**Kick-off: digital kitchen scale for small portions**

Home bakers and coffee drinkers weigh yeast, spices and grounds that ordinary kitchen scales hardly register. We want a middle-priced table scale for them, 50,000 a year.

**Weighing**
- Up to at least 500 g, in 0.1 g steps, with tare, hold and a choice of units.
- 200 g moved up to 30 mm off centre may change the reading by 0.2 g at most.
- From 15 to 30 °C, 500 g must read within 1 g without recalibration.
- It must read true on worktops up to 1.5 degrees out of level.

**Use**
- It takes bowls with a base up to 120 mm across. The weighing surface comes off without tools for the sink, and must not swivel by itself while someone stirs.
- Figures at least 12 mm high, readable in a dim kitchen and not hidden by the bowl.
- Someone will lean on the edge of the weighing surface with 50 N. The scale must neither tip nor lose its accuracy.
- Splashes on top and over the controls must not reach the electronics.

**Size and supply**
- At most 230 mm deep, 165 mm wide and 80 mm high, however it is adjusted, and 850 g with batteries.
- It runs on household AA cells (up to 14.5 x 50.5 mm), for at least 50 hours with the display lit.
- It also takes our standard adapter: up to 12 V, 5.5 x 2.1 mm plug, centre plus.

**Making**
We make small household appliances. Our moulds open straight, without moving side cores. Assembly is by hand, but hand finishing of single parts should be avoided.

The designer's answer:

Positions are in mm from the load post's axis: x to the right, y to the back, heights from the table.

## What 0.1 g asks for

I design for 600 g, which leaves 100 g for a light bowl above the 500 g asked. That is 6,000 steps.

- **Tilt:** at 1.5 degrees, 600 g reads 600 x (1 - cos 1.5°) = 0.2 g light, two steps. The scale needs levelling, and a way to see it.
- **Abuse:** the 50 N lean is over eight times the full load of 6 N, and acts up to 70 mm off centre.
- **Touch:** anything that rubs between pan and housing spoils the reading.

## Bowl behind, figures in front

**1. The controls lie in front of the pan.** Beside a 140 mm pan, a 64 mm window would make the scale at least 204 mm wide, against 165 allowed. In front, the housing is 205 x 148 mm. The panel falls 27.5 degrees towards the user, so it can be read from in front, below a bowl's rim.

**2. The cells lie in front of the weighing unit.** Their bay reaches from under the pan's front part to under the panel. Under the weighing unit they would lift it from 16 to at least 23 mm above the table while the space in front of it stood empty.

**3. The feet stand at the corners.** Their 25 mm pads reach beyond the pan's edges, so a push down on its rim can't tip the scale, however the pan is turned. The front pads also reach beyond the lower row of keys.

## One bar that ignores where the bowl stands

**4. A parallelogram load cell.** On a plain cantilever gauged 25 mm from the load, moving the bowl 30 mm more than doubles the bending moment. Four corner cells would need four sets of gauges and stops. One bar with a dog-bone window has two parallel beams and four hinges, so its free end sinks almost without tilting. The post stands midway between the hinges.

**5. Hinges 1 mm thick.** The bar is 12 x 16 mm with 14 mm eyes, 50 mm apart. Each hinge carries 6 x 50 / 4 = 75 Nmm on a section modulus of 12 x 1² / 6 = 2 mm³, so 37 MPa. Hinges of 2 mm would strain a quarter as much. The bar is aluminium 7075-T6; steel would strain a third as much under the same stress. I estimate 0.7 mV/V and 0.22 mm of travel at 600 g, both to be tested.

**6. A nickel resistor against heat.** The bare bridge drifts 0.05% a kelvin: 500 g over 15 K would gain 3.8 g. A 93 ohm nickel foil on the bar, in the supply lead of the 1,000 ohm bridge, takes back 93 x 0.59% / 1,093 = 0.05% a kelvin.

## Stops finer than a sheet of card

**7. Set screws between two steel pieces.** The bar's fixed end sits on a 2 mm steel cell plate, its free end under a 3 mm steel bracket. Two M3 screws in the bracket stop 0.35 mm above the plate, so they land at 600 x 0.35 / 0.22 = 950 g. A central 50 N would put 37 x 50 / 6 = 310 MPa in the hinges; the stops hold it near 60. Two more screws, with washers 0.15 mm under the plate, catch an upward pull. Each pair straddles the bar, to catch a twist. The unit is set on the bench, before any plastic is involved.

**8. A ring for the leaning hand.** A 120 mm ring under the carrier hangs 3 mm above the deck and lands on it when the pan is tilted hard.

## A pan that lifts, turns and drops back square

**9. Thin steel on a ribbed carrier.** The pan is 0.5 mm stainless steel and lifts off by hand. An ABS carrier supports it to its edges. Both are round, and a plain round pan would turn on its carrier while someone stirs, so two lugs on the carrier stand in notches in the pan's skirt.

**10. A taper sets the height.** The carrier seats on the post's 1:4 taper, without play. I allow 0.9 mm each way for scatter in that height, so the hub ends 1.5 mm above the bracket. The carrier's ribs clear the cover's collar by 2.5 mm; at worst 2.5 - 0.9 - 0.22 = 1.4 mm is left under a central 600 g.

**11. Four pins stop it swivelling.** They stand 5 mm above the bracket and reach 3.5 mm into notches in the hub. Lifted off them, the carrier turns.

**12. A round pan leaves the bubble level in view.** Only 4 mm of deck shows at the pan's sides, too little for a 12 mm vial, so it lies in a corner of the deck. A square pan would hide it there until turned 45 degrees. Its corners would then span 193 mm, over the 165 allowed, and reach 97 mm out, past the pads' 71.5, where a lean can tip the scale. The round pan ends 70 mm from the post all round, and the vial starts at 76. The feet are fluted wheels on M5 studs with 7 mm of adjustment. A slope of 1.5 degrees across their 204 mm diagonal needs 5.4.

## Keeping splashes out without touching

**13. Collar and drip ring.** The post's opening has a 3 mm collar. A ring on the carrier hangs outside it, down to the collar's top.

**14. One silicone key mat.** A collar round each of the six keys is squeezed by 0.6 mm between board and cover. A bonded pane and the overlay close the window.

## Four cells, not three

**15.** The electronics run at 3.3 V. Cells drained to 0.9 V still give 3.6 V as four, but 2.7 V as three. With the light on, the scale takes 0.15 W / 6 V = 25 mA; at about 2,000 mAh that is 80 hours. The adapter socket's break contact parts the battery.

## Making it, with moulds that open straight

- **Base, cover, door, carrier, board clamp:** moulded ABS. Housing walls are 2.2 mm and screw holes are cored. The socket's opening runs down to the seam, so it needs no side core.
- **Key mat:** pressed silicone. **Light guide:** moulded acrylic.
- **Pan:** blanked, drawn once, trimmed, its skirt notched from the side in a die, its rim and notches brushed by machine.
- **Bracket and cell plate:** progressive die, holes finished in a jig, zinc plated.
- **Post:** cold headed, plated, riveted into the bracket.
- **Load cell:** sawn from bar, both faces of its hinges milled in one set-up, drilled and tapped.
- **Contacts:** progressive die, nickel plated. **Battery springs:** coiled, nickel plated.
- **Overlay and pane:** polycarbonate film, cut on a steel-rule die.
- **Board:** FR4, switches and display on one side. Its circuit and the backlight's LEDs are still to be laid out.
- **Bought:** gauges, span resistor, LCD, switches, socket, vial, feet, inserts, pins, screws, washers.

## Order of assembly

1. Press inserts and contacts, with their springs soldered on, into the base; bend the tags; screw in the feet; drop in the socket.
2. Gauge, wire and trim the bar. Press the pins into the bracket and rivet the post.
3. Screw bracket, bar and plate together, set the four stops with the pan's weight on the post, and lock them.
4. Screw this unit into the base.
5. Solder switches and LCD to the board, with the light guide behind the glass.
6. Lay mat and board in the upturned cover; screw down the clamp.
7. Solder the leads, press them into their grips, and close the housing with four screws from below.
8. Bond pane, overlay and level. Fit carrier, pan, cells and door. Calibrate.

## Check against the brief

- **500 g in 0.1 g steps:** range met, 600 g; a steady last digit is to be tested. Six keys are there for tare, hold and units; their legends and software are still to be made.
- **Off-centre reading:** to be tested. Each bar is trimmed until 200 g agrees within 0.1 g at 35 mm.
- **15 to 30 °C:** to be tested.
- **Worktop slope:** met, 5.4 of 7 mm used.
- **Bowl, removable pan, no swivel:** met; the flat top is 135 mm wide for bases of 120, the pan lifts off by hand, and the pins reach at least 3.5 - 0.9 = 2.6 mm into the hub.
- **Figures:** met from in front, 16 mm high; the backlight is to be tested; from straight above, a wide-rimmed bowl can hide them. That stays open until you answer the question below; if you say no, the panel must move forward.
- **50 N lean:** no tipping, met: with the scale's own 8 N the load acts 50 x 70 / 58 = 60 mm out, within the pads' 71.5, though the pads' flat faces reach only 1.5 mm beyond the pan's sides. I estimate 180 MPa in the hinges with the hand on an edge; a lean all round the rim, and the accuracy afterwards, are to be tested.
- **Splashes:** not met yet at the adapter socket. It is not sealed, and water can run down the side into it; it needs a rubber flap, which isn't in the model yet. The rest is to be tested.
- **Size:** met, 205 x 148 x 65 mm of 230 x 165 x 80, and 72 high with the feet 7 mm out; at the very end of their 12 mm studs, 77. However it is turned, the pan stays over the housing.
- **Mass:** met by estimate, about 0.8 kg with cells of the 850 g allowed; to be weighed.
- **Supply:** cells and plug fit; 14.5 mm cells lie 15 apart, and 50.5 mm ones leave 58 - 0.8 - 1.2 - 50.5 = 5.5 mm for the spring. The centre pin is wired as plus, but the circuit must still be designed to take 12 V; 80 hours is to be tested.
- **Straight moulds:** met; even the socket's opening and the door's latch are formed from above and below.
- **No hand finishing:** missed once, in trimming the bar. A driven cutter in the test rig must take over the trimming; that rig, and what it costs, have to be worked out.
- **Middle price:** not costed; parts, moulds and assembly must be priced for 50,000 a year.

Weak spots I accept: the front feet are harder to reach than the rear ones. The leads are soldered, without plugs. The panel thins to 1.7 mm under the overlay and 1.2 mm round the window.

The model you see next still has its bar trimmed by hand. That must be gone before the scale is released. Is it enough for you that the figures show from in front, when a wide bowl covers them from above?

design.py (build123d, millimetres) builds the pieces and their assembly, and ends with product, the parts list, where each made piece names the folder of its shop programs. Its other words: bodies: what moves as one, the first standing still; joins: how the copies of a body hold; joints: a tree, each at 0 in the pose drawn; after: joints that move first; holds_by: the pair that keeps a setting, or hand, or load; loose: taken away before the rest moves; stops: copies that meet at the end of a range; followers: pushed along until they touch; springs: their two ends; cables: drawn only; order: each copy with the way it comes from, and how far; show: about six seconds of the product at work; set: formed after fitting; comes_out: pulls right out; limbs: a latch, tab or flap that bends as part of its piece; carries: the load of its use; yearly: how many are made in a year; spec: the ratings, loads, sizes and flows of such a product; turn: leaves its place by turning. Part 1 of 2:

FILE: design.py
"""Digital kitchen scale, 600 g x 0.1 g. The load post stands on the z axis."""
import math

from build123d import *


# Housing
WIDTH, BACK, FRONT = 148, 76, -129
NOSE_R, FRONT_R, BACK_R = 300, 12, 6.5  # in plan
BOTTOM, SEAM, DECK = 4, 12, 52  # heights
CREASE, SLOPE = -70.5, 27.5  # where the deck ends, and the panel's fall
EDGE_R, CREASE_R, ROLL_R, BOTTOM_R = 5, 12, 14, 4
DRAFT, REVEAL = 1, 0.3  # the reveal is the seam's shadow line
WALL, RIB, RIB_H, LIP = 2.2, 1.2, 3, 2.2
FLOOR = BOTTOM + WALL
FOOT_X, FOOT_D, FLUTES, STUD_D, STUD_L, STUD_PITCH = 60, 25, 24, 5, 12, 0.8  # thumb wheels, reached under the sides and the back
FOOT_YS = (-102, BACK - FOOT_D / 2)
FEET = [(s * FOOT_X, y) for y in FOOT_YS for s in (-1, 1)]
INSERT_D, INSERT_HOLE, INSERT_L, FOOT_BOSS, FOOT_BOSS_H = 7.1, 6.6, 6, 13, 9  # M5 heat-set insert: over its knurl, and its moulded hole
CASE_X, CASE_ENDS = 25, [(-119, 13.5), (FOOT_YS[1], 39)]  # y, and the height at which pillar and boss meet
CASE_SCREWS = [(s * CASE_X, y, z) for y, z in CASE_ENDS for s in (-1, 1)]
BOSS_D, BOSS_H, PILOT_D, CLEAR_D, PILLAR_D, WELL_D, WEB = 6, 12.7, 2.3, 3.4, 10.4, 7, 2  # for 2.9 tapping screws
LEVEL_AT, LEVEL_D, LEVEL_H = (-58, 58), 12, 6
THROAT_D, COLLAR_H = 20, 3  # the post's opening and its spill collar
SOCKET_FACE, SOCKET_Y, SOCKET_Z = 73.8, 38, SEAM
SOCKET_W, SOCKET_H, SOCKET_L, SOCKET_AXIS = 9, 10, 14.5, 5.5  # barrel socket for a 5.5 x 2.1 plug
SOCKET_NOSE, FLANGE_W, FLANGE_T = 2.4, 13, 1.5  # its flange lies behind the wall, which takes the plug's pull
SOCKET_TAGS = [(-13.7, 0), (-7.7, 0), (-9.7, 4.7)]  # centre pin, sleeve, break contact
BACKSTOP_L, KEEPER_L, CHEEK_L, CHEEK_H, SOCKET_RIB, SOCKET_PLAY = 16, 12, 10, 3.5, 1.6, 0.2  # ribs behind, above and beside it
GRIP_X, GRIP_Y, GRIP_H, GRIP_SLITS = 45, -85, 7, {-1: 1.4, 1: 1}  # slits that pinch the bridge's and the supply's leads

# Front panel: x across, y up the slope from the crease, z out of the face
PANEL = Plane(Location((0, CREASE, DECK), (SLOPE, 0, 0)))
OVERLAY_W, OVERLAY_TOP, OVERLAY_LOW, OVERLAY_R, OVERLAY_T, RECESS = 137, -7, -59, 260, 0.3, 0.5
OVERLAY_TOP_R, OVERLAY_LOW_R, OVERLAY_PLAY = 6, 11, 0.2
WINDOW_AT, WINDOW_W, WINDOW_H, WINDOW_R = (-26, -32.5), 64, 21, 1
PANE_W, PANE_H, PANE_T = WINDOW_W + 6, WINDOW_H + 6, 0.5  # in a rebate under the overlay
KEY_X, KEY_Y, KEY_PITCH, ROW_PITCH, KEY_D, KEY_PROUD = 38, -31.5, 17.5, 21, 10.8, 1.2
KEYS = [(KEY_X + i * KEY_PITCH, KEY_Y + j * ROW_PITCH / 2) for j in (1, -1) for i in (-1, 0, 1)]
KEY_HOLE, KEY_EDGE_R, SKIRT_T = KEY_D + 0.4, 0.9, 0.9
MAT_T, MAT_WEB, MAT_STRAP, VENT_W, VENT_H = 1.5, 0.6, 6, 1.5, 0.5  # the six keys are one silicone mat
SEAL_D, SEAL_ROOT, SEAL_TIP, SEAL_SQUEEZE = 16.6, 1.2, 0.5, 0.6  # a collar round each key is squeezed against the panel
SWITCH_H, BUTTON_D, KEY_TRAVEL = 4.3, 3.5, 0.25  # 6 x 6 tactile switch
BOARD_W, BOARD_H, BOARD_T, BOARD_DEPTH = 136, 51, 1.6, 9
KEY_H, SEAL_H = BOARD_DEPTH + KEY_PROUD, BOARD_DEPTH - WALL + SEAL_SQUEEZE
BOARD_RIB_X, BOARD_RIB_L, CLAMP_X, CLAMP_Y = 66.6, 38, 64.5, -33.3  # the board is clamped on two ribs and three upright bosses
BOARD_SCREWS = [(x, CLAMP_Y) for x in (-CLAMP_X, KEY_X - KEY_PITCH / 2, CLAMP_X)]
BOARD_HOLE, BOARD_SLOT, BOARD_BOSS, BOARD_PILOT, LEAD_HOLE = 2.4, 3.5, 4.8, 1.8, 0.9
BOARD_SLOTS = [(x, y - BOARD_T / 2 * math.tan(math.radians(SLOPE))) for x, y in BOARD_SCREWS]
CLAMP_W, CLAMP_H = 6, 2.7  # a wedge strip behind the board seats the screws' heads squarely
CLAMP_AT = PANEL.from_local_coords((0, CLAMP_Y, -BOARD_DEPTH)) - (0, 0, BOARD_T / math.cos(math.radians(SLOPE)))
SUPPLY_PADS = [(50 + 4 * i, -4) for i in range(3)]  # cells' plus, minus, adapter's plus
BRIDGE_PADS = [(-56 + 3 * i, -4) for i in range(4)]  # E+, S+, E-, S
LCD_AT, LCD_W, LCD_H, LCD_T, LCD_PLATE, LCD_LEDGE = (WINDOW_AT[0], -33.5), 70, 27, 2.8, 1.3, 2.5
LCD_PINS, LCD_PITCH, LCD_OUT, LCD_LEG = 18, 2.54, 1.27, 7
LCD_PADS = [(LCD_AT[0] + (i - (LCD_PINS - 1) / 2) * LCD_PITCH, LCD_AT[1] - LCD_H / 2 - LCD_OUT) for i in range(LCD_PINS)]
DIGIT_X, DIGIT_W, DIGIT_H, DIGIT_PITCH, DIGIT_BAR, DIGIT_LEAN = 21, 6, 16, 8.5, 1.7, 4
GUIDE_W, GUIDE_H, GUIDE_T, PEG_D, PEG_PITCH = 70, 24, 3, 2, 66  # its pegs lie outside the window
GUIDE_PEGS = [(WINDOW_AT[0] + s * PEG_PITCH / 2, WINDOW_AT[1]) for s in (-1, 1)]

# Pan and weighing unit
PAN, PAN_TOP, PAN_H, PAN_EDGE_R, PAN_T = 140, 65, 8, 2.5, 0.5  # round, so that it never hides the level or overhangs the feet
LUG_W, LUG_H, LUG_PLAY = 8, 2.5, 0.2  # two lugs on the carrier stand in notches in the pan's skirt
CARRIER, CARRIER_T, CARRIER_H, HUB_D, SPOKE_T = PAN - 2 * PAN_T - 0.8, 2, 7, 15.4, 2
RING_D, RIM_D, RING_H = 30, 120, 9.5  # a drip ring round the collar, and a ring that lands on the deck under a hand
PLATE_Z, PLATE_L, PLATE_W, PLATE_H, PLATE_T, PLATE_END_R = 16, 130, 52, 10, 2, 2
PLATE_SCREW_X, PLATE_SCREW_Y = 55, 16
PLATE_SCREWS = [(s * PLATE_SCREW_X, t * PLATE_SCREW_Y) for s in (-1, 1) for t in (-1, 1)]
SEAT_X, SEAT_L, SEAT_W, SEAT_H, SEAT_R, SEAT_PITCH = 41.5, 18, 12, 2.5, 2, 8  # embossed under each end of the bar
BAR_L, BAR_W, BAR_H, TAP_DRILL, TAP_L = 102, 12, 16, 2.5, 8
HINGE_X, EYE_D, SLOT_W = 25, 14, 8  # hinges 1 thick: 37 MPa, 0.7 mV/V and 0.22 of travel at 600 g
BAR_Z = PLATE_Z + PLATE_T + SEAT_H + BAR_H / 2
FIXED_HOLES, FREE_HOLES = ([(s * SEAT_X + t * SEAT_PITCH / 2, 0) for t in (-1, 1)] for s in (-1, 1))
M3, SUNK_D, PLATE_SINK_D = 3, 6.72, 6.2  # ISO 10642 heads centre the bar on the plate and under the bracket
STOP_GAP, LIFT_GAP, STOP_HOLE, WASHER_D, WASHER_T = 0.35, 0.15, 6, 9, 0.8  # the down stops are set to land at 950 g on the pan
DOWN_STOPS, UP_STOPS = ([(x, s * y) for s in (-1, 1)] for x, y in ((0, 19), (12, 16)))  # each way on both sides, so that they catch a twist too
ARM_TAIL, ARM_TIP, ARM_W, ARM_TIP_W, ARM_T, ARM_R = -11, 57, 52, 24, 3, 4
ARM_CORNERS = [(ARM_TAIL, -ARM_W / 2), (ARM_TIP, -ARM_TIP_W / 2), (ARM_TIP, ARM_TIP_W / 2), (ARM_TAIL, ARM_W / 2)]
ARM_Z = BAR_Z + BAR_H / 2 + SEAT_H
POST_Z, POST_D, POST_TIP, POST_H, CONE_H = ARM_Z + ARM_T, 10.5, 7.5, 18.5, 12  # a 1:4 taper; the tip stays 1.5 under the socket's floor
TAIL_D, TAIL_HOLE, RIVET_D, RIVET_H = 5.5, 5.6, 8, 1.2
HUB_GAP = 1.5  # under the carrier's hub: its height on the taper scatters by 0.9 each way
INDEX_R, INDEX_D, INDEX_L, INDEX_PLAY = 7, 3, 8, 0.1  # pegs on the bracket key the carrier square; lifted, it turns
INDEX_HOLE, INDEX_H = INDEX_D - 0.02, INDEX_L - ARM_T  # they are ISO 2338 m6 pins, pressed into reamed holes until flush below
INDEX_PEGS = [(s * INDEX_R / math.sqrt(2), t * INDEX_R / math.sqrt(2)) for s in (-1, 1) for t in (-1, 1)]
GAUGE_L, GAUGE_W, GAUGE_T, GAUGE_OHMS = 7, 4.5, 0.3, 1000
SPAN_DRIFT, NICKEL_DRIFT = 0.05, 0.59  # per cent a kelvin: the bare bridge's output, and nickel's resistance
SPAN_OHMS = round(GAUGE_OHMS * SPAN_DRIFT / (NICKEL_DRIFT - SPAN_DRIFT))  # a nickel foil on the bar, in the E+ lead, cancels that drift
SPAN_AT = Location((-SEAT_X, -BAR_W / 2, BAR_Z), (90, 0, 0))

# Battery bay, for four AA cells (IEC LR6, 14.5 x 50.5 at most)
BAY_Y, BAY_L, CELL_PITCH, CELL_D, CELL_L = -59, 58, 15, 14.3, 50.3
DOOR_T, DOOR_RIM, TAB_X, TAB_W, TAB_L = 1.8, 6.5, 14, 8, 1.8
LATCH_W, LOOP_H, LOOP_T, LATCH_GAP, BARB, DISH_L, DISH_H = 14, 17, 1.8, 2.2, 0.8, 9, 3  # its tip lies flush, beside a dish for the finger
BAY_W, LEDGE = 4 * CELL_PITCH, BOTTOM + DOOR_T
DOOR_L, DOOR_W = BAY_L + 2 * DOOR_RIM, BAY_W + 2 * DOOR_RIM
TAB_SLOTS = [(s * TAB_X, BAY_Y + DOOR_W / 2) for s in (-1, 1)]
LATCH_REACH, LATCH_SLOT_L, TAB_SLOT_L, CATCH_Z = 5.4, 8.4, 4, WALL + 0.3  # from the door's edge to the barb's ledge
LATCH_LEDGE, BARB_Z = BAY_Y - DOOR_W / 2 - LATCH_REACH, DISH_H + CATCH_Z
LATCH_SLOT = (0, LATCH_LEDGE + LATCH_SLOT_L / 2)
LATCH_PLANE = Plane((0, -DOOR_W / 2, 0), (0, -1, 0), (-1, 0, 0))  # x out from the door's edge, y up
CELL_Z, ROOF = LEDGE + CELL_PITCH / 2, LEDGE + CELL_PITCH
CONTACT_W, CONTACT_H, CONTACT_T, CONTACT_R, PIP_D, PIP_H = 10.6, 14.6, 0.4, 1, 2, 1.2
TAG_W, TAG_L, TAG_HOLE, TAG_ROOT = 3.6, 5.5, 1.5, ROOF + WEB - CELL_Z  # a contact's tag is bent over on the bay's roof
SPRING_D, SPRING_WIRE, SPRING_FREE = 5.5, 0.5, 10
SPRING_L = BAY_L - 2 * CONTACT_T - PIP_H - CELL_L
BRIDGES, TERMINALS = [(-1, -1), (1, 0), (-1, 1)], [(1, -1.5), (1, 1.5)]  # the bay's end, and the place along it in cells
CELLS = [(1, -1.5), (-1, -0.5), (1, 0.5), (-1, 1.5)]  # the end with the spring, and the place

UP, DOWN = (Align.CENTER, Align.CENTER, Align.MIN), (Align.CENTER, Align.CENTER, Align.MAX)
TAPER, FLIP = math.tan(math.radians(DRAFT)), Rot(180, 0, 0)


def boss(d, h, mode=Mode.ADD):
    """A drafted round, d across at its root; it hangs down if h is negative."""
    Cone(d / 2, d / 2 - abs(h) * TAPER, abs(h), rotation=(180 * (h < 0), 0, 0), align=UP, mode=mode)


def pilot(h):
    """A cored hole for a 2.9 tapping screw."""
    Cone(PILOT_D / 2, (PILOT_D - abs(h) * TAPER) / 2, abs(h), rotation=(180 * (h < 0), 0, 0), align=UP, mode=Mode.SUBTRACT)


def facing_down(z):
    return Plane((0, 0, z), (-1, 0, 0), (0, 0, -1))


def bowed(width, back, front, bow_r, back_r, front_r, inset):
    """An outline with a straight back and a bowed front."""
    with BuildSketch() as outline:
        with Locations((0, front + bow_r)):
            Circle(bow_r - inset)
        with Locations((0, back - inset)):
            Rectangle(width - 2 * inset, bow_r, align=(Align.CENTER, Align.MAX), mode=Mode.INTERSECT)
        corners = [v for v in outline.vertices() if abs(v.X) > 1 and v.Y < back - inset - 1]
        fillet(corners, front_r - inset)
        fillet(outline.vertices().group_by(Axis.Y)[-1], back_r - inset)
    return outline.sketch


def plan(inset):
    return bowed(WIDTH, BACK, FRONT, NOSE_R, BACK_R, FRONT_R, inset)


def fascia(inset):
    return bowed(OVERLAY_W, OVERLAY_TOP, OVERLAY_LOW, OVERLAY_R, OVERLAY_TOP_R, OVERLAY_LOW_R, inset)


def hood(inset):
    """The cover's solid form, inset from its outside."""
    with BuildPart() as slope:  # the panel rolls off along the overlay's bow
        with Locations(PANEL * Pos(0, OVERLAY_LOW + OVERLAY_R, -inset) * Rot(0, 0, 90)):
            Cylinder(OVERLAY_R + ROLL_R + 1 - inset, WIDTH, align=DOWN)
        fillet(slope.edges().filter_by(GeomType.CIRCLE).sort_by(Axis.Z)[-1], ROLL_R - inset)
    with BuildPart() as form:
        with BuildSketch(Plane.XY.offset(SEAM + REVEAL)):
            add(plan(inset))
        extrude(amount=DECK - SEAM - REVEAL - inset, taper=DRAFT)
        add(slope.part, mode=Mode.INTERSECT)
        fillet(form.edges().filter_by(Axis.X).group_by(Axis.Z)[-1].sort_by(Axis.Y)[0], CREASE_R - inset)
        fillet(form.edges().filter_by(Axis.X).group_by(Axis.Z)[-1].sort_by(Axis.Y)[-1], EDGE_R - inset)  # runs all round
    return form.part


def tub(inset):
    """The base's solid form, inset from its outside."""
    with BuildPart() as form:
        with BuildSketch(facing_down(SEAM)):
            add(plan(inset))
        extrude(amount=SEAM - BOTTOM - inset, taper=2 * DRAFT)
        fillet(form.edges().group_by(Axis.Z)[0], BOTTOM_R - inset)
    return form.part


def openings(play):
    """The window and the key holes."""
    with BuildSketch() as holes:
        with Locations(WINDOW_AT):
            RectangleRounded(WINDOW_W + play, WINDOW_H + play, WINDOW_R)
        with Locations(KEYS):
            Circle((KEY_HOLE + play) / 2)
    return holes.sketch


def socket_room():
    with BuildPart() as room:
        with BuildSketch(Plane.XY.offset(SOCKET_Z)):
            with Locations((SOCKET_FACE, SOCKET_Y)):
                Rectangle(10, SOCKET_W + 0.8)
        extrude(amount=SOCKET_H + SOCKET_PLAY, taper=DRAFT)
    return room.part


def board_seat():
    """The ribs and cored bosses behind the panel, all in the line of draw."""
    low, height = CLAMP_AT.Z - BOARD_RIB_L / 4, BOARD_RIB_L
    with BuildPart() as form:
        with BuildSketch(Plane.XY.offset(low)):
            with Locations((0, CLAMP_AT.Y + 2)), GridLocations(2 * BOARD_RIB_X, 0, 2, 1):
                Rectangle(1, BOARD_RIB_L - 4)
        extrude(amount=height, taper=-DRAFT / 2)
        with Locations([(x, CLAMP_AT.Y, CLAMP_AT.Z) for x, _ in BOARD_SCREWS]):
            Cone(BOARD_BOSS / 2, BOARD_BOSS / 2 + BOSS_H * TAPER, BOSS_H, align=UP)
            Cone(BOARD_PILOT / 2, (BOARD_PILOT - BOSS_H * TAPER) / 2, BOSS_H, align=UP, mode=Mode.SUBTRACT)
        split(bisect_by=PANEL.offset(-BOARD_DEPTH))
        split(bisect_by=PANEL.offset(-WALL + 0.1), keep=Keep.BOTTOM)
    return form.part


def make_cover():
    with BuildPart() as cover:
        for x, y, z in CASE_SCREWS:
            with Locations((x, y, z)):
                Cone(BOSS_D / 2, BOSS_D / 2 + BOSS_H * TAPER, BOSS_H, align=UP)
                pilot(BOSS_H - WEB)
        with BuildSketch(Plane.XY.offset(SOCKET_Z + SOCKET_AXIS + 4 + SOCKET_PLAY)):  # holds the socket down
            with Locations((SOCKET_FACE - 1.5, SOCKET_Y)):
                Rectangle(KEEPER_L, 1, align=(Align.MAX, Align.CENTER))
        extrude(amount=DECK - WALL / 2 - SOCKET_Z - SOCKET_H, taper=-DRAFT / 2)
        add(hood(WALL / 2), mode=Mode.INTERSECT)
        add(hood(0) - hood(WALL))
        with BuildSketch(Plane.XY.offset(SEAM)):  # rebate for the base's lip
            add(plan(WALL / 2))
            add(plan(WALL + 1), mode=Mode.SUBTRACT)
        extrude(amount=LIP, mode=Mode.SUBTRACT)
        add(socket_room(), mode=Mode.SUBTRACT)
        with Locations((0, 0, DECK)):
            boss(THROAT_D + 4, COLLAR_H)
        with Locations((0, 0, DECK - WALL)):
            boss(THROAT_D, WALL + COLLAR_H, Mode.SUBTRACT)
        with Locations((*LEVEL_AT, DECK)):
            boss(LEVEL_D + 4, -LEVEL_H - WEB)
            boss(LEVEL_D + 0.4, -LEVEL_H, Mode.SUBTRACT)
        add(board_seat())
        with BuildSketch(PANEL.offset(-RECESS)):
            add(fascia(-0.3))
        extrude(amount=2, dir=(0, 0, 1), mode=Mode.SUBTRACT)
        with BuildSketch(PANEL.offset(-RECESS - PANE_T)):
            with Locations(WINDOW_AT):
                RectangleRounded(PANE_W + 0.6, PANE_H + 0.8, WINDOW_R)
        extrude(amount=2, dir=(0, 0, 1), mode=Mode.SUBTRACT)
        with BuildSketch(PANEL):
            add(openings(0))
        extrude(amount=-WALL, mode=Mode.SUBTRACT)
    return cover.part


def contact_slots(extra):
    """In plan, at the bay's ends: the contacts' slots (extra 0), or narrower and reaching into the bay."""
    with BuildSketch() as slots:
        for places, width in ((BRIDGES, CONTACT_W + CELL_PITCH), (TERMINALS, CONTACT_W)):
            with Locations([(end * (BAY_L - 1 - extra) / 2, BAY_Y + at * CELL_PITCH) for end, at in places]):
                Rectangle(1 + extra, width + 0.4 - extra)
    return slots.sketch


def base_hollows():
    """All that is cored out of the base from below."""
    with BuildPart() as hollows:
        with BuildSketch(facing_down(ROOF)):
            with Locations((0, BAY_Y)):
                Rectangle(BAY_L - 2 * (1 + RIB), BAY_W)
        extrude(amount=ROOF - BOTTOM, taper=-DRAFT / 2)
        for extra in (0, 2):
            with BuildSketch(Plane.XY.offset(ROOF)):
                add(contact_slots(extra))
            extrude(amount=BOTTOM - ROOF, taper=-DRAFT / 2)
        with BuildSketch(facing_down(ROOF)):  # ribs that cradle each cell
            with Locations((0, BAY_Y)), GridLocations(0, CELL_PITCH, 1, 5):
                Rectangle(BAY_L - 12, RIB + 0.1)
        extrude(amount=5, taper=DRAFT, mode=Mode.SUBTRACT)
        with Locations([(end * (BAY_L - 1) / 2, BAY_Y + at * CELL_PITCH, ROOF) for end, at in BRIDGES + TERMINALS]):
            Box(1, TAG_W + 0.6, WEB, align=UP)
        with BuildSketch(Plane.XY.offset(BOTTOM)):
            with Locations((0, BAY_Y)):
                RectangleRounded(DOOR_L + 0.4, DOOR_W + 0.4, 2.2)
        extrude(amount=DOOR_T)
        with Locations([(x, y + (0.2 - TAB_SLOT_L) / 2, BOTTOM) for x, y in TAB_SLOTS]):
            Box(TAB_W + 1, TAB_SLOT_L + 0.2, WALL, align=UP)
        with Locations((*LATCH_SLOT, BOTTOM)):
            Box(LATCH_W + 2, LATCH_SLOT_L, WALL, align=UP)
        with BuildSketch(Plane.XY.offset(BOTTOM)):  # the finger's dish
            with Locations((0, LATCH_LEDGE - DISH_L / 2 + 1)):
                RectangleRounded(LATCH_W + 2, DISH_L + 2, 1)
        extrude(amount=DISH_H)
        for x, y, z in CASE_SCREWS:
            with Locations((x, y, BOTTOM)):
                boss(WELL_D, z - WEB - BOTTOM)
            with Locations((x, y, z)):
                Cylinder(CLEAR_D / 2, WEB, align=DOWN)
        with Locations([(x, y, BOTTOM) for x, y in FEET]):
            boss(INSERT_HOLE, INSERT_L + 1.5)  # deeper than the insert, for the melt
            Cylinder(STUD_D / 2 + 0.2, FOOT_BOSS_H, align=UP)
    return hollows.part

def make_base():
    with BuildPart() as base:
        with BuildSketch(Plane.XY.offset(FLOOR)):  # ribs
            with Locations([(s * x, (BACK + FRONT) / 2) for x in (CASE_X, PLATE_SCREW_X) for s in (-1, 1)]):
                Rectangle(RIB, BACK - FRONT)
            with Locations([(0, y) for y in (*FOOT_YS, BAY_Y, PLATE_SCREW_Y, -PLATE_SCREW_Y)]):
                Rectangle(WIDTH, RIB)
            add(plan(WALL / 2), mode=Mode.INTERSECT)
        extrude(amount=RIB_H)
        add(tub(0) - tub(WALL))
        with BuildSketch(Plane.XY.offset(SEAM)):
            add(plan(WALL / 2 + 0.2))
            add(plan(WALL), mode=Mode.SUBTRACT)
        extrude(amount=LIP)
        with BuildSketch(Plane.XY.offset(LEDGE)):  # the door's ledge and the bay
            with Locations((0, BAY_Y)):
                RectangleRounded(DOOR_L + 4, DOOR_W + 4, 4)
        extrude(amount=WEB)
        with BuildSketch(Plane.XY.offset(LEDGE)):
            with Locations((0, BAY_Y)):
                RectangleRounded(BAY_L + 2 * WALL, BAY_W + 2 * WALL, 2)
        extrude(amount=ROOF + WEB - LEDGE, taper=DRAFT)
        with Locations((0, LATCH_LEDGE - (DISH_L + WEB) / 2, FLOOR)):  # the barb bears on the dish's roof
            Box(LATCH_W + 2 + 2 * WEB, DISH_L + WEB, DISH_H, align=UP)
        with Locations([(x, y, FLOOR) for x, y in TAB_SLOTS]):  # the tabs bear on the floor's top
            Box(TAB_W + 1, 2 * TAB_SLOT_L, WEB, align=UP, mode=Mode.SUBTRACT)
        with Locations((*LATCH_SLOT, FLOOR)):
            Box(LATCH_W + 2, LATCH_SLOT_L, WEB, align=UP, mode=Mode.SUBTRACT)
        for x, y, z in CASE_SCREWS:
            with Locations((x, y, FLOOR)):
                boss(PILLAR_D, z - FLOOR)
        with Locations([(x, y, FLOOR) for x, y in FEET]):
            boss(FOOT_BOSS, FOOT_BOSS_H - WALL)
        with Locations([(x, y, FLOOR) for x, y in PLATE_SCREWS]):
            boss(BOSS_D + 0.4, PLATE_Z - FLOOR)
        with Locations([(x, y, PLATE_Z) for x, y in PLATE_SCREWS]):
            pilot(FLOOR - PLATE_Z)
        cheeks = [(behind, s * (SOCKET_W + SOCKET_PLAY + CHEEK_L) / 2) for behind in (SOCKET_NOSE + FLANGE_T + 1, SOCKET_L - 1) for s in (-1, 1)]
        for places, size, top in (([(SOCKET_L + SOCKET_PLAY + BACKSTOP_L / 2, 0)], (BACKSTOP_L, SOCKET_RIB), SOCKET_AXIS),
                                  (cheeks, (SOCKET_RIB, CHEEK_L), CHEEK_H), ([(1 - SOCKET_TAGS[2][0], 0)], (SOCKET_RIB, 6), 0)):
            with BuildSketch(Plane.XY.offset(FLOOR)):  # ribs behind, beside and under the socket
                with Locations([(SOCKET_FACE - x, SOCKET_Y + y) for x, y in places]):
                    Rectangle(*size)
            extrude(amount=SOCKET_Z + top - FLOOR, taper=DRAFT / 2)
        with Locations((SOCKET_FACE - 2, SOCKET_Y, SOCKET_Z)):
            Box(4, SOCKET_W + 2 * SOCKET_PLAY, SOCKET_H, align=UP, mode=Mode.SUBTRACT)
        for side, slit in GRIP_SLITS.items():
            with BuildSketch(Plane.XY.offset(FLOOR)):
                with Locations((side * GRIP_X, GRIP_Y)):
                    Rectangle(9, 1.6)
            extrude(amount=GRIP_H, taper=DRAFT)
            with Locations((side * GRIP_X, GRIP_Y, FLOOR + RIB_H)):
                Box(slit, WEB, GRIP_H, align=UP, mode=Mode.SUBTRACT)
        add(base_hollows(), mode=Mode.SUBTRACT)
    return base.part


def latch_draft():
    """The latch's drafted sides."""
    with BuildPart() as sides:
        with BuildSketch(Plane.XY.offset(-2)):
            Rectangle(LATCH_W, 2 * DOOR_W)
        extrude(amount=LOOP_H + 6, taper=DRAFT)
    return sides.part


def make_door():
    with BuildPart() as door:
        with BuildSketch(LATCH_PLANE) as latch:  # springy loop; the door's edge stops its tip
            back, tip, top = LATCH_REACH - 0.1, LATCH_REACH + BARB, LOOP_H + LOOP_T
            Polygon((-LOOP_T - 0.2, 0), (0, 0), (0, DOOR_T), (0.2, LOOP_H), (1.8, LOOP_H), (LATCH_GAP, 0), (back - 0.1, 0), (back, BARB_Z), (tip, BARB_Z),
                    (tip, BARB_Z + 0.5), (2 + LOOP_T, BARB_Z + 6), (1.8 + LOOP_T, top), (0.2 - LOOP_T, top), align=None)
            fillet(latch.vertices().group_by(Axis.Y)[-2], 0.7)
            fillet(latch.vertices().group_by(Axis.Y)[-1], 0.7 + LOOP_T)
        extrude(amount=LATCH_W, both=True)
        add(latch_draft(), mode=Mode.INTERSECT)
        with BuildSketch():
            RectangleRounded(DOOR_L, DOOR_W, 2)
        extrude(amount=DOOR_T)
        with BuildSketch(*[Plane.YZ.offset(s * TAB_X) for s in (-1, 1)]):  # tabs that hook over the floor
            with Locations((DOOR_W / 2, CATCH_Z)):
                Polygon((-1.3, DOOR_T - CATCH_Z), (0, DOOR_T - CATCH_Z), (0, 0), (1.2, 0), (TAB_L, 0.2), (TAB_L, 1.2), (-1.1, 1.2), align=None)
        extrude(amount=TAB_W / 2, both=True)
    return door.part


def make_overlay():
    with BuildPart() as overlay:
        with BuildSketch():
            add(fascia(0))
            add(openings(OVERLAY_PLAY), mode=Mode.SUBTRACT)
        extrude(amount=OVERLAY_T)
    return overlay.part


def make_pane():
    with BuildPart() as pane:
        with BuildSketch():
            RectangleRounded(PANE_W, PANE_H, WINDOW_R)
        extrude(amount=PANE_T)
    return pane.part


def make_key_mat():
    """Each key hangs on a thin web inside its collar, so that a spill stays in a closed cup."""
    key, seal = KEY_D / 2, SEAL_D / 2
    with BuildPart() as cup:
        with BuildSketch(Plane.XZ) as section:
            Polygon((0, SWITCH_H), (key - SKIRT_T, SWITCH_H), (key - SKIRT_T, MAT_T - MAT_WEB), (seal - SEAL_ROOT / 2, MAT_T - MAT_WEB), (seal - SEAL_ROOT / 2, 0),
                    (seal + SEAL_ROOT / 2, 0), (seal + SEAL_ROOT / 2, MAT_T), (seal + SEAL_TIP / 2, SEAL_H), (seal - SEAL_TIP / 2, SEAL_H), (seal - SEAL_ROOT / 2, MAT_T),
                    (key, MAT_T), (key, KEY_H), (0, KEY_H), align=None)
            fillet(section.vertices().group_by(Axis.Y)[-1].sort_by(Axis.X)[-1], KEY_EDGE_R)
        revolve(axis=Axis.Z)
    with BuildPart() as mat:
        with BuildSketch():  # straps tie the collars together
            with Locations((KEY_X, KEY_Y)):
                Rectangle(MAT_STRAP, ROW_PITCH)
                with GridLocations(0, ROW_PITCH, 1, 2):
                    Rectangle(2 * KEY_PITCH, MAT_STRAP)
            with Locations(KEYS):
                Circle(seal, mode=Mode.SUBTRACT)
        extrude(amount=MAT_T)
        with Locations(KEYS):
            add(cup.part)
        with Locations((KEY_X, KEY_Y)), GridLocations(0, ROW_PITCH, 1, 2):  # the air under the keys escapes into the housing
            Box(4 * KEY_PITCH, VENT_W, VENT_H, align=UP, mode=Mode.SUBTRACT)
    return mat.part


def make_guide():
    with BuildPart() as guide:
        Box(GUIDE_W, GUIDE_H, GUIDE_T, align=UP)
        with GridLocations(PEG_PITCH, 0, 2, 1):
            Cylinder(PEG_D / 2 - 0.15, BOARD_T, align=DOWN)
    return guide.part


def make_board():
    with BuildPart() as board:
        with BuildSketch():
            RectangleRounded(BOARD_W, BOARD_H, 2, align=(Align.CENTER, Align.MAX))
            with Locations(BOARD_SLOTS):
                SlotOverall(BOARD_SLOT, BOARD_HOLE, rotation=90, mode=Mode.SUBTRACT)
            for places, d in ((GUIDE_PEGS, PEG_D), (LCD_PADS + SUPPLY_PADS + BRIDGE_PADS, LEAD_HOLE)):
                with Locations(places):
                    Circle(d / 2, mode=Mode.SUBTRACT)
        extrude(amount=BOARD_T)
    return board.part


def make_clamp():
    with BuildPart() as clamp:
        with BuildSketch(Plane.XY.offset(-CLAMP_H)):
            RectangleRounded(2 * CLAMP_X + CLAMP_W, CLAMP_W, 1)
        extrude(amount=2 * CLAMP_H, taper=DRAFT)
        split(bisect_by=Plane(Rot(SLOPE, 0, 0)), keep=Keep.BOTTOM)
        with Locations([(x, 0) for x, _ in BOARD_SCREWS]):
            Hole(BOARD_HOLE / 2)
    return clamp.part


def pan_form(inset, height=PAN_H):
    """The pan's solid form, inset from its outside; its top lies on z = 0."""
    with BuildPart() as form:
        with Locations((0, 0, -height)):
            Cylinder(PAN / 2 - inset, height - inset, align=UP)
        fillet(form.edges().group_by(Axis.Z)[-1], PAN_EDGE_R - inset)
    return form.part


def make_pan():
    with BuildPart() as pan:
        add(pan_form(0))
        add(pan_form(PAN_T), mode=Mode.SUBTRACT)
        with Locations((0, 0, -PAN_H)):  # notches for the carrier's lugs
            Box(PAN + 2, LUG_W + 2 * LUG_PLAY, LUG_H + 1, align=UP, mode=Mode.SUBTRACT)
    return pan.part


def make_carrier():
    tip = POST_Z + POST_H - (PAN_TOP - PAN_T)
    end = tip - POST_H + HUB_GAP
    with BuildPart() as carrier:
        with Locations((0, 0, -CARRIER_H)):
            boss(CARRIER, CARRIER_H)
        fillet(carrier.edges().group_by(Axis.Z)[-1], PAN_EDGE_R)
        with Locations((0, 0, -CARRIER_H)):
            boss(CARRIER - 2 * CARRIER_T, CARRIER_H - CARRIER_T, Mode.SUBTRACT)
        fillet(carrier.faces().filter_by(Plane.XY).sort_by(Axis.Z)[1].edges(), CARRIER_T / 4)
        with BuildSketch(Plane.XY.offset(-CARRIER_H)):  # lugs that key the pan; they end just inside its skirt's outer face
            with GridLocations(PAN - 2.4, 0, 2, 1):
                Rectangle(2, LUG_W)
        extrude(amount=LUG_H, taper=DRAFT)
        for angle in range(0, 180, 45):  # ribs
            with BuildSketch(facing_down(-CARRIER_T)):
                Rectangle(CARRIER - CARRIER_T, SPOKE_T, rotation=angle)
            extrude(amount=CARRIER_H - CARRIER_T, taper=DRAFT / 2)
        with Locations((0, 0, -CARRIER_T)):
            Cone((HUB_D + end * TAPER) / 2, HUB_D / 2, -end - CARRIER_T, align=DOWN)
        with BuildSketch(Plane.XZ):
            with Locations((RING_D / 2, 0), (RIM_D / 2, 0)):
                Polygon((0, -CARRIER_T), (0.15, -RING_H), (1.3, -RING_H), (1.45, -CARRIER_T), align=None)
        revolve(axis=Axis.Z)
        with BuildSketch(Plane.XZ):  # taper socket for the post
            Polygon((0, end), (POST_D / 2 + 0.35, end), (POST_D / 2 + 0.25, tip - CONE_H - 2), (POST_TIP / 2, tip), (POST_TIP / 2 - 0.1, -CARRIER_T), (0, -CARRIER_T), align=None)
        revolve(axis=Axis.Z, mode=Mode.SUBTRACT)
        for angle in (45, -45):  # notches for the bracket's pegs, which stay HUB_GAP under their roofs
            with BuildSketch(facing_down(end + INDEX_H)):
                Rectangle(HUB_D, INDEX_D + 2 * INDEX_PLAY, rotation=angle)
            extrude(amount=INDEX_H, taper=-DRAFT / 2, mode=Mode.SUBTRACT)
    return carrier.part


def post_profile():
    """Half the post's section above the bracket, from its tail to its tip."""
    return [(TAIL_D / 2, 0), (POST_D / 2, 0), (POST_D / 2, POST_H - CONE_H), (POST_TIP / 2, POST_H), (POST_TIP / 2 - 0.5, POST_H + 0.5), (0, POST_H + 0.5)]


def make_post():
    with BuildPart() as post:
        with BuildSketch(Plane.XZ):
            Polygon((0, -ARM_T - RIVET_H), (RIVET_D / 2, -ARM_T - RIVET_H), (RIVET_D / 2, -ARM_T), (TAIL_D / 2, -ARM_T), *post_profile(), align=None)
        revolve(axis=Axis.Z)
    return post.part


def seat():
    """The form of an embossed seat, rising from z = 0."""
    with BuildPart() as form:
        with BuildSketch():
            RectangleRounded(SEAT_L + 2 * SEAT_H, SEAT_W + 2 * SEAT_H, SEAT_R + SEAT_H)
        extrude(amount=SEAT_H, taper=45)
    return form.part


def make_bracket():
    with BuildPart() as bracket:
        with BuildSketch():
            fillet(Polygon(*ARM_CORNERS, align=None).vertices(), ARM_R)
            Circle(TAIL_HOLE / 2, mode=Mode.SUBTRACT)
        extrude(amount=ARM_T)
        for z, mode in ((0, Mode.ADD), (ARM_T, Mode.SUBTRACT)):
            with Locations(Location((SEAT_X, 0, z), (180, 0, 0))):
                add(seat(), mode=mode)
        with Locations(INDEX_PEGS):
            Hole(INDEX_HOLE / 2)
        with Locations(*FREE_HOLES, *DOWN_STOPS, *UP_STOPS):
            Hole(M3 / 2)
    return bracket.part


def make_plate():
    with BuildPart() as plate:
        with BuildSketch(Plane.YZ) as channel:
            Rectangle(PLATE_W, PLATE_H, align=(Align.CENTER, Align.MIN))
            fillet(channel.vertices().group_by(Axis.Y)[0], 2 * PLATE_T)
            with Locations((0, PLATE_T)):
                RectangleRounded(PLATE_W - 2 * PLATE_T, 2 * PLATE_H, PLATE_T, align=(Align.CENTER, Align.MIN), mode=Mode.SUBTRACT)
        extrude(amount=PLATE_L / 2, both=True)
        fillet(plate.edges().filter_by(Axis.Y).group_by(Axis.Z)[-1], PLATE_END_R)
        for z, mode in ((PLATE_T, Mode.ADD), (0, Mode.SUBTRACT)):
            with Locations((-SEAT_X, 0, z)):
                add(seat(), mode=mode)
        for places, d in ((PLATE_SCREWS, CLEAR_D), (UP_STOPS, STOP_HOLE)):
            with Locations(places):
                Hole(d / 2)
        with Locations([Pos(x, y, SEAT_H) * FLIP for x, y in FIXED_HOLES]):
            CounterSinkHole(CLEAR_D / 2, PLATE_SINK_D / 2, counter_sink_angle=90)
    return plate.part


def make_bar():
    with BuildPart() as bar:
        with BuildSketch(Plane.XZ):
            Rectangle(BAR_L, BAR_H)
            Rectangle(2 * HINGE_X, SLOT_W, mode=Mode.SUBTRACT)
            with GridLocations(2 * HINGE_X, 0, 2, 1):
                Circle(EYE_D / 2, mode=Mode.SUBTRACT)
        extrude(amount=BAR_W / 2, both=True)
        with Locations([Pos(x, y, -BAR_H / 2) * FLIP for x, y in FREE_HOLES]):
            CounterSinkHole(CLEAR_D / 2, SUNK_D / 2, counter_sink_angle=90)
        with Locations(FIXED_HOLES):
            Hole(TAP_DRILL / 2)
        with Locations([(x, y, -BAR_H / 2) for x, y in FIXED_HOLES]):  # tapped from below
            Cylinder(M3 / 2, TAP_L, align=UP, mode=Mode.SUBTRACT)
    return bar.part


def make_contact(cells, bent=True):
    """A terminal (1), or a bridge between two cells (2). Its tag's eye takes the die's pilots, and a terminal's lead."""
    with BuildPart() as contact:
        with BuildSketch():
            RectangleRounded(CONTACT_W + (cells - 1) * CELL_PITCH, CONTACT_H, CONTACT_R)
            Rectangle(TAG_W, TAG_ROOT, align=(Align.CENTER, Align.MIN))
        extrude(amount=CONTACT_T)
        with BuildSketch(Location((0, TAG_ROOT, CONTACT_T * bent), (-90 * bent, 0, 0))) as tag:
            Rectangle(TAG_W, TAG_L, align=(Align.CENTER, Align.MIN))
            fillet(tag.vertices().group_by(Axis.Y)[-1], CONTACT_R)
            with Locations((0, TAG_L - TAG_W / 2)):
                Circle(TAG_HOLE / 2, mode=Mode.SUBTRACT)
        extrude(amount=CONTACT_T)
        for z, mode in ((CONTACT_T, Mode.ADD), (0, Mode.SUBTRACT)):
            with Locations((0, 0, z)), GridLocations(CELL_PITCH, 0, cells, 1):
                Cone(PIP_D / 2 + PIP_H, PIP_D / 2, PIP_H, align=UP, mode=mode)
    return contact.part


def make_spring():
    with BuildPart() as spring:
        Cylinder(SPRING_D / 2, SPRING_L, align=UP)
        Hole(SPRING_D / 2 - SPRING_WIRE)
    return spring.part


# Bought parts
def make_rounds(*steps, bore=0):
    """A turned shape from (diameter, z from, z to)."""
    with BuildPart() as part:
        for d, low, high in steps:
            with Locations((0, 0, low)):
                Cylinder(d / 2, high - low, align=UP)
        if bore:
            Hole(bore / 2)
    return part.part


def make_screw(d, length, head_d, head_h):
    with BuildPart() as screw:
        Cylinder(head_d / 2, head_h, align=UP)
        fillet(screw.edges().sort_by(Axis.Z)[-1], head_h / 2)
        Cylinder(d / 2, length, align=DOWN)
        with Locations((0, 0, head_h)), PolarLocations(0, 2, angular_range=180):
            Box(d, d / 5, head_h / 2, align=DOWN, mode=Mode.SUBTRACT)
    return screw.part


def make_sunk_screw(length):
    with BuildPart() as screw:
        Cone(M3 / 2, SUNK_D / 2, (SUNK_D - M3) / 2, align=DOWN)
        Cylinder(M3 / 2, length, align=DOWN)
        with BuildSketch():
            RegularPolygon(1, 6, major_radius=False)
        extrude(amount=-1.3, mode=Mode.SUBTRACT)
    return screw.part


def make_index_pin():
    with BuildPart() as pin:
        Cylinder(INDEX_D / 2, INDEX_L, align=UP)
        chamfer(pin.edges().filter_by(GeomType.CIRCLE), 0.3)
    return pin.part


def make_insert():
    """A tapered body with two bands of knurl, which melt their way into the hole's wall."""
    root = INSERT_HOLE - 0.3
    with BuildPart() as insert:
        boss(INSERT_HOLE, -INSERT_L)
        with BuildSketch(Plane.XY, Plane.XY.offset(-INSERT_L / 2)):
            with PolarLocations(root / 2, 16):
                RegularPolygon((INSERT_D - root) / 2, 4)
        extrude(amount=-INSERT_L / 3)
        Hole(STUD_D / 2)
    return insert.part


def make_foot_stud():
    return make_rounds((STUD_D, 0, STUD_L), (FOOT_D / 2, -1.5, 0))


def make_foot_pad():
    with BuildPart() as pad:
        Cylinder(FOOT_D / 2, BOTTOM, align=DOWN)
        fillet(pad.edges().sort_by(Axis.Z)[0], 1)
        with PolarLocations(FOOT_D / 2 + 0.3, FLUTES):
            Hole(0.9)
        add(make_foot_stud(), mode=Mode.SUBTRACT)
    return pad.part

def make_gauge():
    with BuildPart() as gauge:
        Box(GAUGE_L, GAUGE_W, GAUGE_T, align=UP)
    return gauge.part

def make_switch():
    with BuildPart() as switch:
        Box(6, 6, 3.5, align=UP)
        with GridLocations(0, 4.5, 1, 2):
            Box(9, 0.7, 0.3, align=UP)
        with Locations((0, 0, 3.5)):
            Hole(1.8, 0.8 + KEY_TRAVEL)
    return switch.part


def make_lcd():
    with BuildPart() as glass:
        Box(LCD_W, LCD_H, LCD_T, align=UP)
        with Locations((0, (LCD_LEDGE - LCD_H) / 2, LCD_PLATE)):
            Box(LCD_W, LCD_LEDGE, LCD_T, align=UP, mode=Mode.SUBTRACT)
    return glass.part


def make_lcd_pin():
    jaw = LCD_OUT + 1.5
    with BuildPart() as pin:
        with BuildSketch(Plane.YZ):  # a clip on the glass's ledge, and its leg
            Polygon((jaw, LCD_PLATE), (jaw, LCD_PLATE + 0.3), (-0.15, LCD_PLATE + 0.3), (-0.15, -LCD_LEG), (0.15, -LCD_LEG), (0.15, -0.3),
                    (jaw, -0.3), (jaw, 0), (LCD_OUT, 0), (LCD_OUT, LCD_PLATE), align=None)
        extrude(amount=0.3, both=True)
    return pin.part


def make_lcd_digits():
    """The segments that are dark at zero."""
    with BuildSketch() as zero:
        RectangleRounded(DIGIT_W, DIGIT_H, 1)
        Rectangle(DIGIT_W - 2 * DIGIT_BAR, DIGIT_H - 2 * DIGIT_BAR, mode=Mode.SUBTRACT)
        Rectangle(DIGIT_W, 0.4, mode=Mode.SUBTRACT)
        with GridLocations(0, DIGIT_H - DIGIT_W, 1, 2):
            for angle in (45, -45):
                Rectangle(2 * DIGIT_W, 0.2, rotation=angle, mode=Mode.SUBTRACT)
    with BuildPart() as digits:
        with BuildSketch(Plane.XY.offset(LCD_T)):
            with Locations((DIGIT_X, 0), (DIGIT_X - DIGIT_PITCH, 0)):
                add(zero.sketch, rotation=-DIGIT_LEAN)
            with Locations((DIGIT_X - DIGIT_PITCH / 2 - 0.5, 0.7 - DIGIT_H / 2)):
                Circle(0.75)
        extrude(amount=0.05)
    return digits.part


def make_socket():
    with BuildPart() as body:
        Box(SOCKET_NOSE, SOCKET_W, SOCKET_H, align=(Align.MAX, Align.CENTER, Align.MIN))
        with Locations((-SOCKET_NOSE, 0, 0)):
            Box(FLANGE_T, FLANGE_W, SOCKET_H, align=(Align.MAX, Align.CENTER, Align.MIN))
        Box(SOCKET_L, SOCKET_W, SOCKET_AXIS, align=(Align.MAX, Align.CENTER, Align.MIN))
        with Locations(Plane.YZ * Pos(0, SOCKET_AXIS)):
            Cylinder(4, SOCKET_L, align=DOWN)
            Cylinder(3.2, 9.5, align=DOWN, mode=Mode.SUBTRACT)
    return body.part


def make_socket_metal():
    with BuildPart() as metal:
        with Locations(Plane.YZ * Pos(0, SOCKET_AXIS, -1)):
            Cylinder(1, 8.5, align=DOWN)
        with Locations(SOCKET_TAGS[:2]):
            Box(0.4, 2.4, 3.5, align=DOWN)
        with Locations(SOCKET_TAGS[2]):
            Box(2.4, 0.4, 7)
    return metal.part


def on_panel(at, depth):
    return PANEL.location * Pos(*at, -depth)


def in_bay(end, at, out=0):
    """On an end wall of the bay, with z along the cells and y up."""
    return Plane((end * (BAY_L / 2 - out), BAY_Y + at * CELL_PITCH, CELL_Z), (0, -end, 0), (-end, 0, 0)).location


GAUGES = [(-1, 1), (1, 1), (1, -1), (-1, -1)]  # fixed or free end, top or underside

if __name__ == "__main__":
    switch, button, gauge = make_switch(), make_rounds((BUTTON_D, 2.7, SWITCH_H)), make_gauge()
    insert, stud, pad, pin = make_insert(), make_foot_stud(), make_foot_pad(), make_lcd_pin()
    bridge, terminal, spring = make_contact(2), make_contact(1), make_spring()
    cell = make_rounds((CELL_D, 0, CELL_L - 1.2), (5.1, 0, CELL_L))
    tapping, small = make_screw(2.9, 9.5, 5.5, 2.4), make_screw(2.2, 9.5, 4.2, 1.8)
    m3, sunk = {length: make_screw(M3, length, 5.6, 2.4) for length in (25, 30)}, {length: make_sunk_screw(length) for length in (8, 20)}
    washer, peg = make_rounds((WASHER_D, 0, WASHER_T), bore=3.2), make_index_pin()
    assembly = Compound(children=[
        Location() * make_base(),  # Base-1
        Location() * make_cover(),  # Cover-1
        Pos(0, BAY_Y, BOTTOM) * make_door(),  # Battery door-1
        Pos(0, 0, PAN_TOP) * make_pan(),  # Pan-1
        Pos(0, 0, PAN_TOP - PAN_T) * make_carrier(),  # Carrier-1
        Pos(0, 0, POST_Z) * make_post(),  # Post-1
        Pos(0, 0, ARM_Z) * make_bracket(),  # Bracket-1
        *[Pos(x, y, ARM_Z) * peg for x, y in INDEX_PEGS],  # Index pin
        Pos(0, 0, BAR_Z) * make_bar(),  # Load cell-1
        Pos(0, 0, PLATE_Z) * make_plate(),  # Cell plate-1
        *[Location((end * HINGE_X, 0, BAR_Z + side * BAR_H / 2), (90 - 90 * side, 0, 0)) * gauge for end, side in GAUGES],  # Strain gauge
        SPAN_AT * make_gauge(),  # Span resistor-1
        *[Pos(x, y, PLATE_Z + SEAT_H - (SUNK_D - PLATE_SINK_D) / 2) * FLIP * sunk[8] for x, y in FIXED_HOLES],  # Cell screw
        *[Pos(x, y, BAR_Z - BAR_H / 2) * FLIP * sunk[20] for x, y in FREE_HOLES],  # Bracket screw
        *[Pos(x, y, PLATE_Z + PLATE_T + STOP_GAP + 25) * m3[25] for x, y in DOWN_STOPS],  # Down stop
        *[Pos(x, y, PLATE_Z - LIFT_GAP - WASHER_T) * FLIP * m3[30] for x, y in UP_STOPS],  # Up stop
        *[Pos(x, y, PLATE_Z - LIFT_GAP - WASHER_T) * washer for x, y in UP_STOPS],  # Stop washer
        *[Pos(x, y, PLATE_Z + PLATE_T) * tapping for x, y in PLATE_SCREWS],  # Plate screw
        *[Pos(x, y, z - WEB) * FLIP * tapping for x, y, z in CASE_SCREWS],  # Case screw
        on_panel((0, 0), RECESS) * make_overlay(),  # Overlay-1
        on_panel(WINDOW_AT, RECESS + PANE_T) * make_pane(),  # Window pane-1
        on_panel((0, 0), BOARD_DEPTH) * make_key_mat(),  # Key mat-1
        *[on_panel(at, BOARD_DEPTH) * switch for at in KEYS],  # Switch
        *[on_panel(at, BOARD_DEPTH) * button for at in KEYS],  # Switch button
        on_panel((0, 0), BOARD_DEPTH + BOARD_T) * make_board(),  # Board-1
        Pos(CLAMP_AT) * make_clamp(),  # Board clamp-1
        *[Pos(CLAMP_AT + (x, 0, -CLAMP_H)) * FLIP * small for x, _ in BOARD_SCREWS],  # Board screw
        on_panel(WINDOW_AT, BOARD_DEPTH) * make_guide(),  # Light guide-1
        on_panel(LCD_AT, BOARD_DEPTH - GUIDE_T) * make_lcd(),  # LCD-1
        *[on_panel(at, BOARD_DEPTH - GUIDE_T) * pin for at in LCD_PADS],  # LCD pin
        on_panel(LCD_AT, BOARD_DEPTH - GUIDE_T) * make_lcd_digits(),  # LCD digits-1
        Pos(SOCKET_FACE, SOCKET_Y, SOCKET_Z) * make_socket(),  # DC socket-1
        Pos(SOCKET_FACE, SOCKET_Y, SOCKET_Z) * make_socket_metal(),  # DC socket metal-1
        *[in_bay(*place) * bridge for place in BRIDGES],  # Bridge contact
        *[in_bay(*place) * terminal for place in TERMINALS],  # Terminal contact
        *[in_bay(*place, CONTACT_T) * spring for place in CELLS],  # Battery spring
        *[in_bay(*place, CONTACT_T + SPRING_L) * cell for place in CELLS],  # AA cell
        *[Pos(x, y, BOTTOM) * FLIP * insert for x, y in FEET],  # Foot insert
        *[Pos(x, y, BOTTOM) * stud for x, y in FEET],  # Foot stud
        *[Pos(x, y, BOTTOM) * pad for x, y in FEET],  # Foot
        Pos(*LEVEL_AT, DECK) * make_rounds((LEVEL_D, -LEVEL_H, 0)),  # Bubble level-1
    ])


def copies(name, count, first=1):
    return [f"{name}-{i}" for i in range(first, first + count)]


def put(names, way, travel=30):
    return {"put": names if isinstance(names, list) else [names], "from": way, "travel": travel}


def wire(d, colour, *points):
    """A lead through points, heading from each one's forerunner to the next."""
    p = [Vector(q) for q in points]
    ways = [(p[min(i + 1, len(p) - 1)] - p[max(i - 1, 0)]).normalized() for i in range(len(p))]
    return {"d": d, "finish": f"{colour} plastic", "through": [["frame", tuple(q), tuple(way)] for q, way in zip(p, ways)]}


def to_board(side, across, high, pad):
    """A lead's run through its grip, round a loop that lets the cover be laid aside, and up into its pad."""
    grip = Vector(side * GRIP_X + across, GRIP_Y, FLOOR + RIB_H + high)
    run = [(0, 20, 3), (0, 4, 0), (0, -3, 0), (side * 8, -7, 4), (side * 17, 5, 8), (side * 18, 45, 13), (side * 13, 48, 24)]
    return [grip + step for step in run] + [on_panel(pad, BOARD_DEPTH + BOARD_T + off).position for off in (4, 0)]


def gauge_tab(i, side):
    """One of a gauge's two solder tabs, and a point clear of it."""
    end, face = GAUGES[i % 4]
    tab = Vector(end * HINGE_X - 2.5, side * 1.2, BAR_Z + face * (BAR_H / 2 + GAUGE_T))
    return [tab, tab + (0, side * 3, face * 0.8), tab + (0, side * 6.3, 0)]


def span_tab(side):
    """The same for the span resistor."""
    return [(SPAN_AT * Pos(-2.5 * side, 0, off)).position for off in (GAUGE_T, 3)]


ABOVE, BELOW, OUT, IN = (0, 0, 1), (0, 0, -1), tuple(PANEL.z_dir), tuple(-PANEL.z_dir)
PIN_TAG, SLEEVE_TAG, BREAK_TAG = (Vector(SOCKET_FACE + x, SOCKET_Y + y, SOCKET_Z - 2) for x, y in SOCKET_TAGS)
MINUS_TAG, PLUS_TAG = ((in_bay(*place) * Pos(0, TAG_ROOT + CONTACT_T, 1 - TAG_L)).position for place in TERMINALS)
KEY_BOX, KEY_SWING = KEY_D / 2 + 0.02, math.degrees(2 * KEY_TRAVEL / (SEAL_D + BUTTON_D))
SWITCH = "tactile switch 6 x 6 x 4.3, surface mount, 1.6 N"
GLASS = "segment LCD glass 6 digits, 18 pins at 2.54, 70 x 27, transflective"
SOCKET = "switched DC power socket, flanged for a slot, with solder tags, for a 5.5 x 2.1 plug, 12 V 1 A"
FOOT = "rubber levelling foot with a fluted rim 25 x 4, stud M5 x 12"

product = {
    "name": "Digital kitchen scale",
    "yearly": 50000,
    "pieces": {
        "Base": {"folder": "base", "material": "ABS", "finish": "#222020 plastic"},
        "Cover": {"folder": "cover", "material": "ABS", "finish": "#222020 plastic"},
        "Battery door": {"folder": "door", "material": "ABS", "finish": "#222020 plastic"},
        "Carrier": {"folder": "carrier", "material": "ABS", "finish": "#222020 plastic"},
        "Board clamp": {"folder": "clamp", "material": "ABS", "finish": "#222020 plastic"},
        "Key mat": {"folder": "key", "material": "silicone", "finish": "#a9abb5 plastic"},  # 40 Shore A
        "Light guide": {"folder": "guide", "material": "acrylic", "finish": "clear"},
        "Overlay": {"folder": "overlay", "material": "PC", "finish": "#4c626c plastic"},
        "Window pane": {"folder": "pane", "material": "PC", "finish": "clear"},
        "Pan": {"folder": "pan", "material": "stainless steel 304", "finish": "brushed stainless steel"},
        "Post": {"folder": "post", "material": "cold-heading steel C10C", "finish": "zinc steel", "set": True},
        "Bracket": {"folder": "bracket", "material": "steel DC01", "finish": "zinc steel"},
        "Cell plate": {"folder": "plate", "material": "steel DC01", "finish": "zinc steel"},
        "Load cell": {"folder": "bar", "material": "aluminium 7075-T6", "finish": "aluminium"},
        "Bridge contact": {"folder": "bridge", "material": "steel DC01", "finish": "nickel", "set": True},
        "Terminal contact": {"folder": "terminal", "material": "steel DC01", "finish": "nickel", "set": True},
        "Battery spring": {"folder": "spring", "material": "spring steel", "finish": "nickel"},
        "Board": {"folder": "board", "material": "FR4", "finish": "green plastic"},
        "Strain gauge": {"bought": f"foil strain gauge {GAUGE_OHMS} ohm, gauge factor 2, zero matched to aluminium, 7 x 4.5, sealed", "material": "polyimide", "finish": "#c98a2b plastic", "grams": 0.02},
        "Span resistor": {"bought": f"bondable nickel foil resistor {SPAN_OHMS} ohm, +{NICKEL_DRIFT} %/K, 7 x 4.5", "material": "polyimide", "finish": "#c98a2b plastic", "grams": 0.02},
        "Switch": {"bought": SWITCH, "material": "pa6", "finish": "black plastic", "grams": 0.25},
        "Switch button": {"bought": SWITCH, "material": "pom", "finish": "grey plastic", "grams": 0.03},
        "LCD": {"bought": GLASS, "material": "glass", "finish": "#1684e0 plastic", "grams": 12},
        "LCD pin": {"bought": GLASS, "material": "tinned bronze", "finish": "tin", "grams": 0.035},
        "LCD digits": {"bought": GLASS, "material": "polariser film", "finish": "#04263f plastic", "grams": 0.01},
        "DC socket": {"bought": SOCKET, "material": "pbt", "finish": "black plastic", "grams": 1.2},
        "DC socket metal": {"bought": SOCKET, "material": "brass, nickel-plated", "finish": "nickel", "grams": 0.4},
        "Foot": {"bought": FOOT, "material": "rubber", "finish": "black rubber", "grams": 2},
        "Foot stud": {"bought": FOOT, "material": "zinc steel", "finish": "zinc steel", "grams": 3.3,
                      "threads": [{"male": True, "d": STUD_D, "pitch": STUD_PITCH, "from": [0, 0, 0], "to": [0, 0, STUD_L]}]},
        "Bubble level": {"bought": "circular bubble level 12 x 6", "material": "acrylic", "finish": "#b8dc5a plastic", "grams": 0.7},
        "AA cell": {"bought": "CELL AA"},
        "Foot insert": {"bought": f"knurled heat-set insert M5 x 6, {INSERT_D} across, for a {INSERT_HOLE} hole", "material": "brass", "finish": "brass", "grams": 0.8,
                        "threads": [{"male": False, "d": STUD_D, "pitch": STUD_PITCH, "from": [0, 0, 0], "to": [0, 0, -INSERT_L]}]},
        "Cell screw": {"bought": "ISO10642 M3x8"},  # with thread lock
        "Bracket screw": {"bought": "ISO10642 M3x20"},  # with thread lock
        "Index pin": {"bought": "ISO2338 3x8", "finish": "stainless steel"},  # grade A1
        "Up stop": {"bought": "ISO7045 M3x30"},
